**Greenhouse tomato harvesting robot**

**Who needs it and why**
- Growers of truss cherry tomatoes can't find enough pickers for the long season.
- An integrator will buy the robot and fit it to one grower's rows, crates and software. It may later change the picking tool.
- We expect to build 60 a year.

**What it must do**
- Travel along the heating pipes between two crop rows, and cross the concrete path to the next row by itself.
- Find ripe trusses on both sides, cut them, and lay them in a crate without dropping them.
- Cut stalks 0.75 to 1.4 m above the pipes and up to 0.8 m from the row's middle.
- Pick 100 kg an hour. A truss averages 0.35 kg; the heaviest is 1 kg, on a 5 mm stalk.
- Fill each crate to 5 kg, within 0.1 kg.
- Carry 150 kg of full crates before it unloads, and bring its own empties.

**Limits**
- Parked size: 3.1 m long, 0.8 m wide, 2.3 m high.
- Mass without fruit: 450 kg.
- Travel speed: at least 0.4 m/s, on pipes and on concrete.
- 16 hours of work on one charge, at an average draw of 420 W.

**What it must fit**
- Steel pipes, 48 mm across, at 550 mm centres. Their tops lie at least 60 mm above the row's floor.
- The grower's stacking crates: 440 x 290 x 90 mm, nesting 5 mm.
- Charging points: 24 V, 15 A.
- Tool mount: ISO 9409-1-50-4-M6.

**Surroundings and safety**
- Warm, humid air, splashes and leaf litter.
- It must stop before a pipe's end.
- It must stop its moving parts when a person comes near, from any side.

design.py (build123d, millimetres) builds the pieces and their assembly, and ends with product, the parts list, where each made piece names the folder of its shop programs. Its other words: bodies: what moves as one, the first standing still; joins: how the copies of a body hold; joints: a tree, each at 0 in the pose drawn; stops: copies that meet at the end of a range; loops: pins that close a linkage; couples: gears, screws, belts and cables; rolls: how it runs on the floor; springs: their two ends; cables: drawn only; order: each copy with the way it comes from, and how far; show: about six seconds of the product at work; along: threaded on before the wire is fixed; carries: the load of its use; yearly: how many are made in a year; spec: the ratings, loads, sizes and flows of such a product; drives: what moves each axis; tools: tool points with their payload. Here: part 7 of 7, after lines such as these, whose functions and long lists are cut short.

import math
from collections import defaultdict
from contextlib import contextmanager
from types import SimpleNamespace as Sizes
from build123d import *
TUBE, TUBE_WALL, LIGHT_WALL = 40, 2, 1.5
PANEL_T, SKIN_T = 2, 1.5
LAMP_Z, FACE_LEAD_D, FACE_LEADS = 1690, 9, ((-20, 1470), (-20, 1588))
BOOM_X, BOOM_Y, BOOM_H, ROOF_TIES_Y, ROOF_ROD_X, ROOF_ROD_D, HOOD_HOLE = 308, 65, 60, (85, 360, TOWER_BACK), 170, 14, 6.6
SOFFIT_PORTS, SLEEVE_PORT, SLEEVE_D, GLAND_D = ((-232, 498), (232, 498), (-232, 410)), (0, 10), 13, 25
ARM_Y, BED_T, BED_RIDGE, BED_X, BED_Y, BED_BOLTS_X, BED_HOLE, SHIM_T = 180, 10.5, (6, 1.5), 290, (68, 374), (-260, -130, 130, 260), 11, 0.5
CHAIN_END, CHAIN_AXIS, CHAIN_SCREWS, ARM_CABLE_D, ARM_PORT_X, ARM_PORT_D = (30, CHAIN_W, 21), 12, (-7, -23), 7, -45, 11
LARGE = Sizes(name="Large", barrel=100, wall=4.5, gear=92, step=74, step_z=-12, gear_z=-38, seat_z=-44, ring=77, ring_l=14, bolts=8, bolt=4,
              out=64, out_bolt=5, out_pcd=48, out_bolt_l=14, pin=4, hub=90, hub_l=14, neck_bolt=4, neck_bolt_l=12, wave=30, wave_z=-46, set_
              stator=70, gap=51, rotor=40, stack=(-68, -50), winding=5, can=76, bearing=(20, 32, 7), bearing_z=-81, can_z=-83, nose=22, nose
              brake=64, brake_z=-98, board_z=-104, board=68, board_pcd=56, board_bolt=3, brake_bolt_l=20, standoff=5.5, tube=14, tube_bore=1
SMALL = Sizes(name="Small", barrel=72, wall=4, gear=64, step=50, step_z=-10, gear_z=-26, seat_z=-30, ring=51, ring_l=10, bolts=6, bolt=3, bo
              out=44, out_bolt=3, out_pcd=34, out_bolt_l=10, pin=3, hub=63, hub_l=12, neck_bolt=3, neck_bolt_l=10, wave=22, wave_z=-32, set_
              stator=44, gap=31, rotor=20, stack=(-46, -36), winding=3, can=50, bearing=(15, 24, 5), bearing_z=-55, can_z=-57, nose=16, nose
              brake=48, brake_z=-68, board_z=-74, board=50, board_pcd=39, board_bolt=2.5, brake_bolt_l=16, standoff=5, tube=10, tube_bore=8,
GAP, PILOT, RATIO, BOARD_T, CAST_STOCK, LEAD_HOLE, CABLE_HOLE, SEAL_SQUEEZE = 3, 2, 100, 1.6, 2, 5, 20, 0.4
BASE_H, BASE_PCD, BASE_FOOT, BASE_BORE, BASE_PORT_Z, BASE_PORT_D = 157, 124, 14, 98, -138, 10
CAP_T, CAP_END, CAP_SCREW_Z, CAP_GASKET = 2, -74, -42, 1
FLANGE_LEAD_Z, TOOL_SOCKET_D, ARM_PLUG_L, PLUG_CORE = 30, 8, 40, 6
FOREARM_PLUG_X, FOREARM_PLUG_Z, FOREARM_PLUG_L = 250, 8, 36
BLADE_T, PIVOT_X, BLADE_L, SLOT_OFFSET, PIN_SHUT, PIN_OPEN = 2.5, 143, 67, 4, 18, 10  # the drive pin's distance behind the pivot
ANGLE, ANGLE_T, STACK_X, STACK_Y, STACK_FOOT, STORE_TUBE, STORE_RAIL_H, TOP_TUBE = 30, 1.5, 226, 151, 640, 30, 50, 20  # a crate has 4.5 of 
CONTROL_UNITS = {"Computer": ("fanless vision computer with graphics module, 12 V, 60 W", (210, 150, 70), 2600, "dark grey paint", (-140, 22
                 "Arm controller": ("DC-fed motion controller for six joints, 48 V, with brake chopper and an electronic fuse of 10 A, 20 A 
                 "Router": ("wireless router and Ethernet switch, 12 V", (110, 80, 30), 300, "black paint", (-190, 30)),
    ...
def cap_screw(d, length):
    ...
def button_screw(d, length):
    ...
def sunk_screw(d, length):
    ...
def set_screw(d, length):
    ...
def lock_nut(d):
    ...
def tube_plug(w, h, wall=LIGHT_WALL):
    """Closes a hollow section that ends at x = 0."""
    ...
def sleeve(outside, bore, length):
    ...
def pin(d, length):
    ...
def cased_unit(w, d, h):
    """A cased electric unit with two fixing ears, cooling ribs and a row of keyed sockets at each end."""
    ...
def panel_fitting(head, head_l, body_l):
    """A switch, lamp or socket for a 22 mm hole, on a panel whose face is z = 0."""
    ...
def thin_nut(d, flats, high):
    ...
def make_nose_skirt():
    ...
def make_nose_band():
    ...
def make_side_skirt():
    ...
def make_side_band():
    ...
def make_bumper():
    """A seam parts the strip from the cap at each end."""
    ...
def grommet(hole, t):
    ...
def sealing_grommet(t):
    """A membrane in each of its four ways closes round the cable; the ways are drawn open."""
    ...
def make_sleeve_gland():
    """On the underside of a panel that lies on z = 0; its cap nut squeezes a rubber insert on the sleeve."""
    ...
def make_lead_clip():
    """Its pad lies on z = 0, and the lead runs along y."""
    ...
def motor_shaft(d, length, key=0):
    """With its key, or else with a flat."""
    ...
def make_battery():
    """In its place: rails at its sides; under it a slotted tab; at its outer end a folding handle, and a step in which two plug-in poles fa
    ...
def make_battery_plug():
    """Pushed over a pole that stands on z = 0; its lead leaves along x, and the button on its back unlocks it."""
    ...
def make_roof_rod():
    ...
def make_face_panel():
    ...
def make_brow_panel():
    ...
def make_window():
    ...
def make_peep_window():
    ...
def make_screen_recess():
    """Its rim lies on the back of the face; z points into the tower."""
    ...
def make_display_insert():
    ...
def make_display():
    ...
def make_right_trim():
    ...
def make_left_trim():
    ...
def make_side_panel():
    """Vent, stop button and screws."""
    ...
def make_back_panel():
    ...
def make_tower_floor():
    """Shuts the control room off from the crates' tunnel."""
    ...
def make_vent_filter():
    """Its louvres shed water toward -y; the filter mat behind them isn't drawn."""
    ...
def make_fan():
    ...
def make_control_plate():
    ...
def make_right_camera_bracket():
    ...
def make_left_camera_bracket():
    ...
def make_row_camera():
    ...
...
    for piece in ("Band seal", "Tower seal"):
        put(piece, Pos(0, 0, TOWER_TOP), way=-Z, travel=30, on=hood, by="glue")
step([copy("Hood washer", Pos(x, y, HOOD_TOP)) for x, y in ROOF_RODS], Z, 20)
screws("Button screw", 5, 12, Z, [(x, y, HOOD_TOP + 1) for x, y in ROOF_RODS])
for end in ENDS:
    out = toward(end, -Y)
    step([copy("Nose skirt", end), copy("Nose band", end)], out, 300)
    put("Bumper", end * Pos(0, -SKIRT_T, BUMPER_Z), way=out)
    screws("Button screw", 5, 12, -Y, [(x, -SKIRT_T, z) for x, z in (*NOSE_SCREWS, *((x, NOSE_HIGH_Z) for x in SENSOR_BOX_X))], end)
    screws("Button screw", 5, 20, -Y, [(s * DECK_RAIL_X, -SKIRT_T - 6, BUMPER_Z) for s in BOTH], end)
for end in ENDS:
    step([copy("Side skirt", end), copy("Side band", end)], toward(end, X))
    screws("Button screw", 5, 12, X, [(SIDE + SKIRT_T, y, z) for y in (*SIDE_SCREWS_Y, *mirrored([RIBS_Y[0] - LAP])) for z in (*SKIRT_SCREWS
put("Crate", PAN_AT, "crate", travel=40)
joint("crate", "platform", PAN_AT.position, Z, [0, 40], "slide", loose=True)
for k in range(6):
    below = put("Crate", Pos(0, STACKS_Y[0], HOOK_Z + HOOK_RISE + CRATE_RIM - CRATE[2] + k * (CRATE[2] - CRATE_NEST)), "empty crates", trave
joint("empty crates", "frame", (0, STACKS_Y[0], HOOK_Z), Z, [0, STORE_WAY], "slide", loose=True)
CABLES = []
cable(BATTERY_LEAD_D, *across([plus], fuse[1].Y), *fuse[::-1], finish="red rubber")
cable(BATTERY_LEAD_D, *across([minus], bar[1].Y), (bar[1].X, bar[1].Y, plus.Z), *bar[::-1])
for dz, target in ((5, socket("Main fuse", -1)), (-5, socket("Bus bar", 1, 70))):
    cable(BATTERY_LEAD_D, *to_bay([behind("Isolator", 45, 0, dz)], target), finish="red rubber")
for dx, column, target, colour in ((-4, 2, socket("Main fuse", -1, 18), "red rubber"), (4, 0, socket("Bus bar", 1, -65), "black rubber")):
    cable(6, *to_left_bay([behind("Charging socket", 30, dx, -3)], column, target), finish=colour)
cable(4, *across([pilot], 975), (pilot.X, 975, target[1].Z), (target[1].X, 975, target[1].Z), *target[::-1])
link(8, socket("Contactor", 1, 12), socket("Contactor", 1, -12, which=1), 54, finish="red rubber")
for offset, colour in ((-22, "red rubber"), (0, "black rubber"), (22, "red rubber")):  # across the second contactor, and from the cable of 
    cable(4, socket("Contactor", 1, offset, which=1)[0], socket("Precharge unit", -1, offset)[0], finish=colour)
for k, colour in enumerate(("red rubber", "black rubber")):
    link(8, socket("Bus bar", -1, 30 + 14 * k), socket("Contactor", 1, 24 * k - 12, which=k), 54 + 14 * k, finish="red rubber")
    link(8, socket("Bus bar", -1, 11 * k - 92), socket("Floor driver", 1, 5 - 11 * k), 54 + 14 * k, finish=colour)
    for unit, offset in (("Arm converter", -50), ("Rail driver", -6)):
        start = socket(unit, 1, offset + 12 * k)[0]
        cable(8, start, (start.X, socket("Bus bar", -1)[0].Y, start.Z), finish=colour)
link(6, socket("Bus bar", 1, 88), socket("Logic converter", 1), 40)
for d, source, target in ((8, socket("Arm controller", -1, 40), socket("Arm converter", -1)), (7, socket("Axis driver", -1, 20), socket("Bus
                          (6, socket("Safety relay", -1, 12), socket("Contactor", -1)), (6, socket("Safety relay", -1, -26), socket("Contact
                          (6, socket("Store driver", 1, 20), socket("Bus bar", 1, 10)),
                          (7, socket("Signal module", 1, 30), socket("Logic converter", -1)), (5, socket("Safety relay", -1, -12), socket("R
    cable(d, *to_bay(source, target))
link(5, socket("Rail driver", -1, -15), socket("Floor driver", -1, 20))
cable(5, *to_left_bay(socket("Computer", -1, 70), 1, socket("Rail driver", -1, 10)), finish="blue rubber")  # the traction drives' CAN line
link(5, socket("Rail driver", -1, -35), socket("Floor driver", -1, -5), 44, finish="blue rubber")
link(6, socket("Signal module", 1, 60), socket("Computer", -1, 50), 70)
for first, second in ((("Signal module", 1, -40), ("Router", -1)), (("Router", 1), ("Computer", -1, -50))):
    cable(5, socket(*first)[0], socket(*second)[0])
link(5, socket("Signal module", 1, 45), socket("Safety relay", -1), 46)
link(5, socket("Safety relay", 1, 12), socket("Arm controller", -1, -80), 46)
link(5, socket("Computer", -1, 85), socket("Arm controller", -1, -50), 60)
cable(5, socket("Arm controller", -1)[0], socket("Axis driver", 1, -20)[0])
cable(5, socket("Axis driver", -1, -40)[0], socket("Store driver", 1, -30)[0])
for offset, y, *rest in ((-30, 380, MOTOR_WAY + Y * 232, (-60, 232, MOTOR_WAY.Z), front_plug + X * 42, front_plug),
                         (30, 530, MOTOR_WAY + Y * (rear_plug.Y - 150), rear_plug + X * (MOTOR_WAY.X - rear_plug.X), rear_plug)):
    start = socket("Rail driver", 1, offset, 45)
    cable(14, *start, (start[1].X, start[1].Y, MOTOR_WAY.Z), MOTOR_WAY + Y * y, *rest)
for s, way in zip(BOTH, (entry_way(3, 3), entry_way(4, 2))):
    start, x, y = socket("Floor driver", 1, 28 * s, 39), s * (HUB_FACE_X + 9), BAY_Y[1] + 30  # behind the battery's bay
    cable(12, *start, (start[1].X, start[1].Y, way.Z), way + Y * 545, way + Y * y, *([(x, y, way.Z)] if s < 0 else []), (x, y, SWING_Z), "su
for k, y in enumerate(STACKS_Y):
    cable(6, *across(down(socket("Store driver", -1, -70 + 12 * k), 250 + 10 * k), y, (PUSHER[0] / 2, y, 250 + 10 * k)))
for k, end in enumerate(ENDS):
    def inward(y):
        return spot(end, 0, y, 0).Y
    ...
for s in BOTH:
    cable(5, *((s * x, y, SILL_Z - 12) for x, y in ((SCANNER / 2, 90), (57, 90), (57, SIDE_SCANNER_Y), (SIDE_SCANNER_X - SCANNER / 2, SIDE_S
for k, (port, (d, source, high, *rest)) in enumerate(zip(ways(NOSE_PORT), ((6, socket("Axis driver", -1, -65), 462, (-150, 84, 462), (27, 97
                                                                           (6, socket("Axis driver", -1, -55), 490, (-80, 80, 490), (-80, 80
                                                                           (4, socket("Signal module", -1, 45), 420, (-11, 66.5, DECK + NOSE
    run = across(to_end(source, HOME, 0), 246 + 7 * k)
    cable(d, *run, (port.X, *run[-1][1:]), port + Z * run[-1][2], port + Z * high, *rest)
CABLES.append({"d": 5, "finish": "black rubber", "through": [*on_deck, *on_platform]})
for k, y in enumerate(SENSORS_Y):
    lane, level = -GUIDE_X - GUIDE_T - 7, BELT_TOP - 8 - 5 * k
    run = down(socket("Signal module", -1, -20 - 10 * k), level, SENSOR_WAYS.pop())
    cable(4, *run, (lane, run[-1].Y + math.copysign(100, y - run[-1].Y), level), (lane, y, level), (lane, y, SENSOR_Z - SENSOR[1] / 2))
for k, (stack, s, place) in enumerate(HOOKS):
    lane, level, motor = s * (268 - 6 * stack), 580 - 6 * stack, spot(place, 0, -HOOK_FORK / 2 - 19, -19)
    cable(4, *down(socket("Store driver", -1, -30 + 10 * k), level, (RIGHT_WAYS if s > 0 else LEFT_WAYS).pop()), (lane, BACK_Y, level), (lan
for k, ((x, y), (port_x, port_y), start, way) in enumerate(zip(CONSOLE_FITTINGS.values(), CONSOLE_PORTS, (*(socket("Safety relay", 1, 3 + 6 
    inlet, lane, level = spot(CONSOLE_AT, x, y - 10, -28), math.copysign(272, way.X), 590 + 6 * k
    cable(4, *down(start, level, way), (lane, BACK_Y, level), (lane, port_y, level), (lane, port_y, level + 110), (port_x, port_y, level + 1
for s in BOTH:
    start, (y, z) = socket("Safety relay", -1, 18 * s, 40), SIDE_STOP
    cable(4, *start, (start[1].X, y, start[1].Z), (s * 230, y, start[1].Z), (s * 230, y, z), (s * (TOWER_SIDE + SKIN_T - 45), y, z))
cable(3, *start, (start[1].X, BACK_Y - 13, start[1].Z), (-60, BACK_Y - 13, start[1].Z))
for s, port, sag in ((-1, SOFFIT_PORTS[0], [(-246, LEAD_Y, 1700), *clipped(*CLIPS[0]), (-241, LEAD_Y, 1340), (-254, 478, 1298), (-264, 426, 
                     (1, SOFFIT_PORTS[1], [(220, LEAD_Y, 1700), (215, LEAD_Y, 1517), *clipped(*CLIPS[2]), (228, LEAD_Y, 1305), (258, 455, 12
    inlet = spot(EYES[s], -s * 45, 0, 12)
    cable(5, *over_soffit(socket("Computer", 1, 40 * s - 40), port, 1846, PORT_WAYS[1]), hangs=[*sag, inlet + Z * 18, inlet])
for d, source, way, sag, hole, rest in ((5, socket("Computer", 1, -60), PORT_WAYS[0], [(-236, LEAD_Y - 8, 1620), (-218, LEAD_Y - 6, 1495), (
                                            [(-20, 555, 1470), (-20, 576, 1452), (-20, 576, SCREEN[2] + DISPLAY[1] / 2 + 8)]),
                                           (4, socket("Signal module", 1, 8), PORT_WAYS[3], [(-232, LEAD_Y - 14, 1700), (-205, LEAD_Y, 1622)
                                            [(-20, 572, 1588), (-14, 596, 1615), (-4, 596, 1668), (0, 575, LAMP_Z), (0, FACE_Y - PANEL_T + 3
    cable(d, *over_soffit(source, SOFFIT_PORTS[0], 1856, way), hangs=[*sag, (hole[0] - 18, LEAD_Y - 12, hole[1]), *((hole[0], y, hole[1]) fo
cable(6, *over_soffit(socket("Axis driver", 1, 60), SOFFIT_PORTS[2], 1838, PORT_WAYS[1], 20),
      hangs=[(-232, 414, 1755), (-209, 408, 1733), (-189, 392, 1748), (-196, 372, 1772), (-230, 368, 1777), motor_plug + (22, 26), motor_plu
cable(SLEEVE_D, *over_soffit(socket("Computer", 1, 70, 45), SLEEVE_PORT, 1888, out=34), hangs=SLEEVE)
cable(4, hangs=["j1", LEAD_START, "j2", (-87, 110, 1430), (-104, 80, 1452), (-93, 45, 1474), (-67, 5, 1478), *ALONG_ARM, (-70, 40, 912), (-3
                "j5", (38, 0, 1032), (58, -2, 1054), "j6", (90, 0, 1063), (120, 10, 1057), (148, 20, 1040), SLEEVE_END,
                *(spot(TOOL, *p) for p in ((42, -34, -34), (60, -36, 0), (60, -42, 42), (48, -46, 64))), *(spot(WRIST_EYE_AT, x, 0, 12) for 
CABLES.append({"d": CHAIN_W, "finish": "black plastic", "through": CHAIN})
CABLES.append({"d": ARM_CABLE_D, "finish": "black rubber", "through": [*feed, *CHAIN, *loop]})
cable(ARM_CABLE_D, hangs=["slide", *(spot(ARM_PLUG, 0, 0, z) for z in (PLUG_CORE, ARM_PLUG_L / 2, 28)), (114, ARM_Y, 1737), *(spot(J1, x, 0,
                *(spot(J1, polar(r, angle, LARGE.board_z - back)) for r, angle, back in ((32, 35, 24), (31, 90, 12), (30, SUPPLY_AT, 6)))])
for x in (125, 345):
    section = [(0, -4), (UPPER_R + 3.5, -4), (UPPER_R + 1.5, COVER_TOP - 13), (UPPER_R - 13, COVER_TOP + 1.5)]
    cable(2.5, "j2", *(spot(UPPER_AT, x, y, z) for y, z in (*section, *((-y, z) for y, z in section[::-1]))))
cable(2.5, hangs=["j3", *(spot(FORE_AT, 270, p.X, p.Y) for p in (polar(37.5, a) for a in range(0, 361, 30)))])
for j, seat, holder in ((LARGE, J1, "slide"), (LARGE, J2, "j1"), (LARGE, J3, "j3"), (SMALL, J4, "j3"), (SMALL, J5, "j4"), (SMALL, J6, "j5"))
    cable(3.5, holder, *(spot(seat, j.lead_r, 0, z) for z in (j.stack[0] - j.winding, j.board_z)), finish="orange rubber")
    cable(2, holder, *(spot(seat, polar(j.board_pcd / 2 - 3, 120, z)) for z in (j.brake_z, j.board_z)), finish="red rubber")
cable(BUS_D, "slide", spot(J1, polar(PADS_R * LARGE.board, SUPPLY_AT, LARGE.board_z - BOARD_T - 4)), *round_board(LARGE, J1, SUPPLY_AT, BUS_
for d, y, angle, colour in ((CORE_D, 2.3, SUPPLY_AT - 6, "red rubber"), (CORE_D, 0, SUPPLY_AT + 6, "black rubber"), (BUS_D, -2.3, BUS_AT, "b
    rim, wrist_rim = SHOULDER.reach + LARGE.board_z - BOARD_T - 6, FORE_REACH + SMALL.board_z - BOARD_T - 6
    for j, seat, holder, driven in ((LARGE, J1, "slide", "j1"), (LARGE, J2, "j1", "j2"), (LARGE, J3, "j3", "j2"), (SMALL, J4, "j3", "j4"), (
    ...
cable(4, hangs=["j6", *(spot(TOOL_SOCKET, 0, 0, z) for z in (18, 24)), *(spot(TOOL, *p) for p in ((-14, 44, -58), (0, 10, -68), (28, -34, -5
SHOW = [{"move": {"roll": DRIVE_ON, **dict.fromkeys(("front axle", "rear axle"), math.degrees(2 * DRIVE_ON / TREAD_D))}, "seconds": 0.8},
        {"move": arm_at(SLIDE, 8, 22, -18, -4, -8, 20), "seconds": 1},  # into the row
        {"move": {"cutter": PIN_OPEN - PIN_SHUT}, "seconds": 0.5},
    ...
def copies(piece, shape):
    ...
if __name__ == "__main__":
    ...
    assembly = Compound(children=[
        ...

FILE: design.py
        *copies("Roof rod", make_roof_rod()),  # Roof rod
        *copies("Boom plug", tube_plug(TUBE, BOOM_H, TUBE_WALL)),  # Boom plug
        *copies("Store leg", make_store_leg()),  # Store leg
        *copies("Store portal", make_store_portal()),  # Store portal
        *copies("Store rail", make_store_rail()),  # Store rail
        *copies("Stack post", make_stack_post()),  # Stack post
        *copies("Top rail", make_top_rail()),  # Top rail
        *copies("Top tie", make_top_tie()),  # Top tie
        *copies("Hook bracket", make_hook_bracket()),  # Hook bracket
        *copies("Rear console", make_rear_console()),  # Rear console
        *copies("Portal plug", tube_plug(STORE_TUBE, STORE_TUBE)),  # Portal plug
        *copies("Rail plug", tube_plug(STORE_TUBE, STORE_RAIL_H)),  # Rail plug
        *copies("Top plug", tube_plug(TOP_TUBE, TOP_TUBE)),  # Top plug
        *copies("Lift washer", sleeve(*FOOT_PIN_SEAT)),  # Lift washer
        *copies("Foot washer", sleeve(21, 8.4, 4)),  # Foot washer
        *copies("Cap screw M8x65", cap_screw(8, 65)),  # Cap screw M8x65
        *copies("Lock nut M8", lock_nut(8)),  # Lock nut M8
        *copies("Stack hook", make_stack_hook()),  # Stack hook
        *copies("Hook motor", make_hook_motor()),  # Hook motor
        *copies("Hook motor shaft", motor_shaft(8, 38)),  # Hook motor shaft
        *copies("Cap screw M4x10", cap_screw(4, 10)),  # Cap screw M4x10
        *copies("Set screw M5x8", set_screw(5, 8)),  # Set screw M5x8
        *copies("Pin 8x40", pin(8, 40)),  # Pin 8x40
        *copies("Stop button", panel_fitting(40, 34, 45)),  # Stop button
        *copies("Reset button", panel_fitting(30, 12, 36)),  # Reset button
        *copies("Key switch", panel_fitting(30, 22, 36)),  # Key switch
        *copies("Warning lamp", panel_fitting(34, 40, 36)),  # Warning lamp
        *copies("Store guard", make_store_guard()),  # Store guard
        *copies("Front lid", make_front_lid()),  # Front lid
        *copies("Rear lid", make_rear_lid()),  # Rear lid
        *copies("Leg guard", make_leg_guard()),  # Leg guard
        *copies("Store wall", make_store_wall()),  # Store wall
        *copies("Tower floor", make_tower_floor()),  # Tower floor
        *copies("Floor grommet", sealing_grommet(SKIN_T)),  # Floor grommet
        *copies("Control plate", make_control_plate()),  # Control plate
        *copies("Computer", cased_unit(*CONTROL_UNITS["Computer"][1])),  # Computer
        *copies("Arm controller", cased_unit(*CONTROL_UNITS["Arm controller"][1])),  # Arm controller
        *copies("Router", cased_unit(*CONTROL_UNITS["Router"][1])),  # Router

        *copies("Safety relay", cased_unit(*CONTROL_UNITS["Safety relay"][1])),  # Safety relay
        *copies("Axis driver", cased_unit(*CONTROL_UNITS["Axis driver"][1])),  # Axis driver
        *copies("Store driver", cased_unit(*CONTROL_UNITS["Store driver"][1])),  # Store driver
        *copies("Signal module", cased_unit(*CONTROL_UNITS["Signal module"][1])),  # Signal module
        *copies("Face panel", make_face_panel()),  # Face panel
        *copies("Window", make_window()),  # Window
        *copies("Peep window", make_peep_window()),  # Peep window
        *copies("Screen recess", make_screen_recess()),  # Screen recess
        *copies("Lead grommet", grommet(FACE_LEAD_D, PANEL_T)),  # Lead grommet
        *copies("Lead clip", make_lead_clip()),  # Lead clip
        *copies("Brow grommet", grommet(ARM_PORT_D, PANEL_T)),  # Brow grommet
        *copies("Display insert", make_display_insert()),  # Display insert
        *copies("Display", make_display()),  # Display
        *copies("Brow panel", make_brow_panel()),  # Brow panel
        *copies("Status lamp", panel_fitting(30, 14, 36)),  # Status lamp
        *copies("Back panel", make_back_panel()),  # Back panel
        *copies("Isolator", panel_fitting(44, 30, 45)),  # Isolator
        *copies("Charging socket", panel_fitting(32, 18, 30)),  # Charging socket
        *copies("Fan", make_fan()),  # Fan
        *copies("Vent filter", make_vent_filter()),  # Vent filter
        *copies("Button screw M4x40", button_screw(4, 40)),  # Button screw M4x40
        *copies("Left trim", make_left_trim()),  # Left trim
        *copies("Left camera bracket", make_left_camera_bracket()),  # Left camera bracket
        *copies("Row camera", make_row_camera()),  # Row camera
        *copies("Button screw M3x6", button_screw(3, 6)),  # Button screw M3x6
        *copies("Side panel", make_side_panel()),  # Side panel
        *copies("Side stop button", panel_fitting(40, 20, 45)),  # Side stop button
        *copies("Right trim", make_right_trim()),  # Right trim
        *copies("Right camera bracket", make_right_camera_bracket()),  # Right camera bracket
        *copies("Soffit", make_soffit()),  # Soffit
        *copies("Canopy band", make_canopy_band()),  # Canopy band
        *copies("Soffit grommet", sealing_grommet(PANEL_T)),  # Soffit grommet
        *copies("Sleeve gland", make_sleeve_gland()),  # Sleeve gland
        *copies("Gland nut", thin_nut(GLAND_D, 32, 6)),  # Gland nut
        *copies("Chain end", make_chain_end()),  # Chain end
        *copies("Button screw M4x8", button_screw(4, 8)),  # Button screw M4x8
        *copies("Chain bracket", make_chain_bracket()),  # Chain bracket
        *copies("Band plug", make_band_plug()),  # Band plug
        *copies("Bed shim", sleeve(30, 8.4, SHIM_T)),  # Bed shim
        *copies("Slide bed", make_slide_bed()),  # Slide bed
        *copies("Guide rail", make_guide_rail()),  # Guide rail
        *copies("Carriage", make_carriage()),  # Carriage
        *copies("Slide screw", make_slide_screw()),  # Slide screw
        *copies("Slide nut", make_slide_nut()),  # Slide nut
        *copies("Nut block", make_nut_block()),  # Nut block
        *copies("Cap screw M5x20", cap_screw(5, 20)),  # Cap screw M5x20
        *copies("Fixed support", support(*FIXED_SUPPORT)),  # Fixed support
        *copies("Fixed support ring", support_ring(16, 12, 25, 3)),  # Fixed support ring
        *copies("Free support", support(*FREE_SUPPORT)),  # Free support
        *copies("Free support ring", sleeve(14, 10, 20)),  # Free support ring
        *copies("Slide lock nut", thin_nut(12, 19, SLIDE_LOCK_NUT)),  # Slide lock nut
        *copies("Slide coupling", coupling(8, 10)),  # Slide coupling
        *copies("Slide motor bracket", make_slide_motor_bracket()),  # Slide motor bracket
        *copies("Slide motor", make_slide_motor()),  # Slide motor
        *copies("Slide motor shaft", motor_shaft(8, 26)),  # Slide motor shaft
        *copies("Arm plate", make_arm_plate()),  # Arm plate
        *copies("Cap screw M5x16", cap_screw(5, 16)),  # Cap screw M5x16
        *copies("Dowel 6x16", pin(6, 16)),  # Dowel 6x16
        *copies("Bed washer", sleeve(16, 8.4, 1.6)),  # Bed washer
        *copies("Cap screw M8x70", cap_screw(8, 70)),  # Cap screw M8x70
        *copies("Arm base", make_arm_base()),  # Arm base
        *copies("Base bush", sleeve(BASE_PORT_D, 7.1, 18)),  # Base bush
        *copies("Large reducer", reducer_housing(LARGE)),  # Large reducer
        *copies("Large reducer output", reducer_output(LARGE)),  # Large reducer output
        *copies("Large wave generator", wave_generator(LARGE)),  # Large wave generator
        *copies("Large input inner ring", bearing_inner(LARGE)),  # Large input inner ring
        *copies("Large input outer ring", bearing_outer(LARGE)),  # Large input outer ring
        *copies("Large rotor shaft", make_large_rotor_shaft()),  # Large rotor shaft
        *copies("Large rotor", rotor(LARGE)),  # Large rotor
        *copies("Large motor can", make_large_motor_can()),  # Large motor can
        *copies("Large bearing inner", bearing_inner(LARGE)),  # Large bearing inner
        *copies("Large bearing outer", bearing_outer(LARGE)),  # Large bearing outer
        *copies("Lead bush", sleeve(LEAD_HOLE, 3.6, 7)),  # Lead bush
        *copies("Large stator", stator(LARGE)),  # Large stator
        *copies("Large brake", brake_body(LARGE)),  # Large brake
        *copies("Large brake disc", brake_disc(LARGE)),  # Large brake disc
        *copies("Cap screw M3x20", cap_screw(3, 20)),  # Cap screw M3x20
        *copies("Large rotor encoder", rotor_encoder(LARGE)),  # Large rotor encoder
        *copies("Large tube bush", sleeve(LARGE.bore + 0.02, LARGE.tube, LARGE.bush_l)),  # Large tube bush
        *copies("Large standoff", standoff(LARGE)),  # Large standoff
        *copies("Large drive board", make_large_drive_board()),  # Large drive board
        *copies("Cap screw M3x5", cap_screw(3, 5)),  # Cap screw M3x5
        *copies("Large cable tube", make_large_cable_tube()),  # Large cable tube
        *copies("Large output encoder", output_encoder(LARGE)),  # Large output encoder
        *copies("Joint socket", make_joint_socket()),  # Joint socket
        *copies("Cap screw M4x40", cap_screw(4, 40)),  # Cap screw M4x40
        *copies("Large gap seal", gap_seal(LARGE)),  # Large gap seal
        *copies("Large hub", make_large_hub()),  # Large hub
        *copies("Cap screw M5x14", cap_screw(5, 14)),  # Cap screw M5x14
        *copies("Joint plug", make_joint_plug()),  # Joint plug
        *copies("Shoulder", make_shoulder()),  # Shoulder
        *copies("Sunk screw M4x12", sunk_screw(4, 12)),  # Sunk screw M4x12
        *copies("Upper arm", make_upper_arm()),  # Upper arm
        *copies("Forearm", make_forearm()),  # Forearm
        *copies("Forearm plug", inline_plug(16, FOREARM_PLUG_L, 7.4)),  # Forearm plug
        *copies("Small reducer", reducer_housing(SMALL)),  # Small reducer
        *copies("Small reducer output", reducer_output(SMALL)),  # Small reducer output
        *copies("Small wave generator", wave_generator(SMALL)),  # Small wave generator
        *copies("Small input inner ring", bearing_inner(SMALL)),  # Small input inner ring
        *copies("Small input outer ring", bearing_outer(SMALL)),  # Small input outer ring
        *copies("Small rotor shaft", make_small_rotor_shaft()),  # Small rotor shaft
        *copies("Set screw M3x3", set_screw(3, 3)),  # Set screw M3x3
        *copies("Small rotor", rotor(SMALL)),  # Small rotor
        *copies("Small motor can", make_small_motor_can()),  # Small motor can
        *copies("Small bearing inner", bearing_inner(SMALL)),  # Small bearing inner
        *copies("Small bearing outer", bearing_outer(SMALL)),  # Small bearing outer

        *copies("Small stator", stator(SMALL)),  # Small stator
        *copies("Small brake", brake_body(SMALL)),  # Small brake
        *copies("Small brake disc", brake_disc(SMALL)),  # Small brake disc
        *copies("Cap screw M2.5x16", cap_screw(2.5, 16)),  # Cap screw M2.5x16
        *copies("Small rotor encoder", rotor_encoder(SMALL)),  # Small rotor encoder
        *copies("Small tube bush", sleeve(SMALL.bore + 0.02, SMALL.tube, SMALL.bush_l)),  # Small tube bush
        *copies("Small standoff", standoff(SMALL)),  # Small standoff
        *copies("Small drive board", make_small_drive_board()),  # Small drive board
        *copies("Cap screw M2.5x5", cap_screw(2.5, 5)),  # Cap screw M2.5x5
        *copies("Small cable tube", make_small_cable_tube()),  # Small cable tube
        *copies("Small output encoder", output_encoder(SMALL)),  # Small output encoder
        *copies("Cap screw M3x25", cap_screw(3, 25)),  # Cap screw M3x25
        *copies("Small gap seal", gap_seal(SMALL)),  # Small gap seal
        *copies("Small hub", make_small_hub()),  # Small hub
        *copies("Cap screw M3x10", cap_screw(3, 10)),  # Cap screw M3x10
        *copies("Wrist housing", make_wrist_housing()),  # Wrist housing
        *copies("Sunk screw M3x10", sunk_screw(3, 10)),  # Sunk screw M3x10
        *copies("Hand housing", make_hand_housing()),  # Hand housing
        *copies("Tool flange", make_tool_flange()),  # Tool flange
        *copies("Tool socket", make_tool_socket()),  # Tool socket
        *copies("Service plug", make_service_plug()),  # Service plug
        *copies("Arm cover", make_arm_cover()),  # Arm cover
        *copies("Cover gasket", sleeve(SMALL.barrel, SMALL.barrel - 5, CAP_GASKET)),  # Cover gasket
        *copies("Hand cover", make_hand_cover()),  # Hand cover
        *copies("Button screw M3x8", button_screw(3, 8)),  # Button screw M3x8
        *copies("Cap screw M8x25", cap_screw(8, 25)),  # Cap screw M8x25
        *copies("Tool body", make_tool_body()),  # Tool body
        *copies("Tool adapter", make_tool_adapter()),  # Tool adapter
        *copies("Tool actuator", make_tool_actuator()),  # Tool actuator
        *copies("Push rod", make_push_rod()),  # Push rod
        *copies("Clevis", make_clevis()),  # Clevis
        *copies("Blade", make_blade()),  # Blade
        *copies("Pin 4x12", pin(4, 12)),  # Pin 4x12
        *copies("Wave washer", sleeve(10, 5.3, 0.5)),  # Wave washer
        *copies("Cheek", make_cheek()),  # Cheek
        *copies("Pin 5x50", pin(5, 50)),  # Pin 5x50
        *copies("Head plate", make_head_plate()),  # Head plate
        *copies("Button screw M4x20", button_screw(4, 20)),  # Button screw M4x20
        *copies("Finger shim", make_finger_shim()),  # Finger shim
        *copies("Clamp finger", make_clamp_finger()),  # Clamp finger
        *copies("Clamp pad", make_clamp_pad()),  # Clamp pad
        *copies("Cap screw M6x14", cap_screw(6, 14)),  # Cap screw M6x14
        *copies("Wrist camera bracket", make_wrist_camera_bracket()),  # Wrist camera bracket
        *copies("Wrist camera", make_wrist_camera()),  # Wrist camera
        *copies("Tool plug", make_tool_plug()),  # Tool plug
        *copies("Arm strap", cable_strap(LARGE.barrel + 0.2)),  # Arm strap
        *copies("Arm plug", inline_plug(17, ARM_PLUG_L, 7.4)),  # Arm plug
        *copies("Cable tie", cable_strap(68)),  # Cable tie
        *copies("Battery", make_battery()),  # Battery
        *copies("Battery plug", make_battery_plug()),  # Battery plug
        *copies("Hood", make_hood()),  # Hood
        *copies("Band seal", make_band_seal()),  # Band seal
        *copies("Tower seal", make_tower_seal()),  # Tower seal
        *copies("Hood washer", sleeve(15, 5.3, 1)),  # Hood washer
        *copies("Nose skirt", make_nose_skirt()),  # Nose skirt
        *copies("Nose band", make_nose_band()),  # Nose band
        *copies("Bumper", make_bumper()),  # Bumper
        *copies("Side skirt", make_side_skirt()),  # Side skirt
        *copies("Side band", make_side_band()),  # Side band
        *copies("Crate", make_crate()),  # Crate
    ])

product = {
    "name": "Rail-riding truss tomato harvester",
    "yearly": 60,
    "pieces": PIECES,
    "bodies": BODIES,
    "joins": JOINS,
    "joints": JOINTS,
    "stops": STOPS,
    "loops": LOOPS,
    "couples": COUPLES,
    "springs": SPRINGS,
    "drives": DRIVES,
    "rolls": {"along": [0, -1, 0], "wheels": WHEELS},  # on the floor; in a row it runs on the rail wheels, with these hanging free
    "tools": [{"on": tool_body, "at": spot(TOOL, PIVOT_X + 40, 0, 0), "payload_kg": 1}],  # a heavy truss; cutter and camera are drawn
    "carries": [{"on": ["Stack hook-3", "Stack hook-4"], "newtons": 750}, {"on": ["Stack table-3"], "newtons": 750}],  # 150 kg: two stacks of 15 full crates
    "cables": CABLES,
    "order": STEPS[0],
    "show": SHOW,
    "spec": {"size": [720, 2800, 2050], "grams": 365000, "volts": 25.6, "watts": 420, "run_hours": 16, "mates": [[flange, "PCD 50"]]},
}
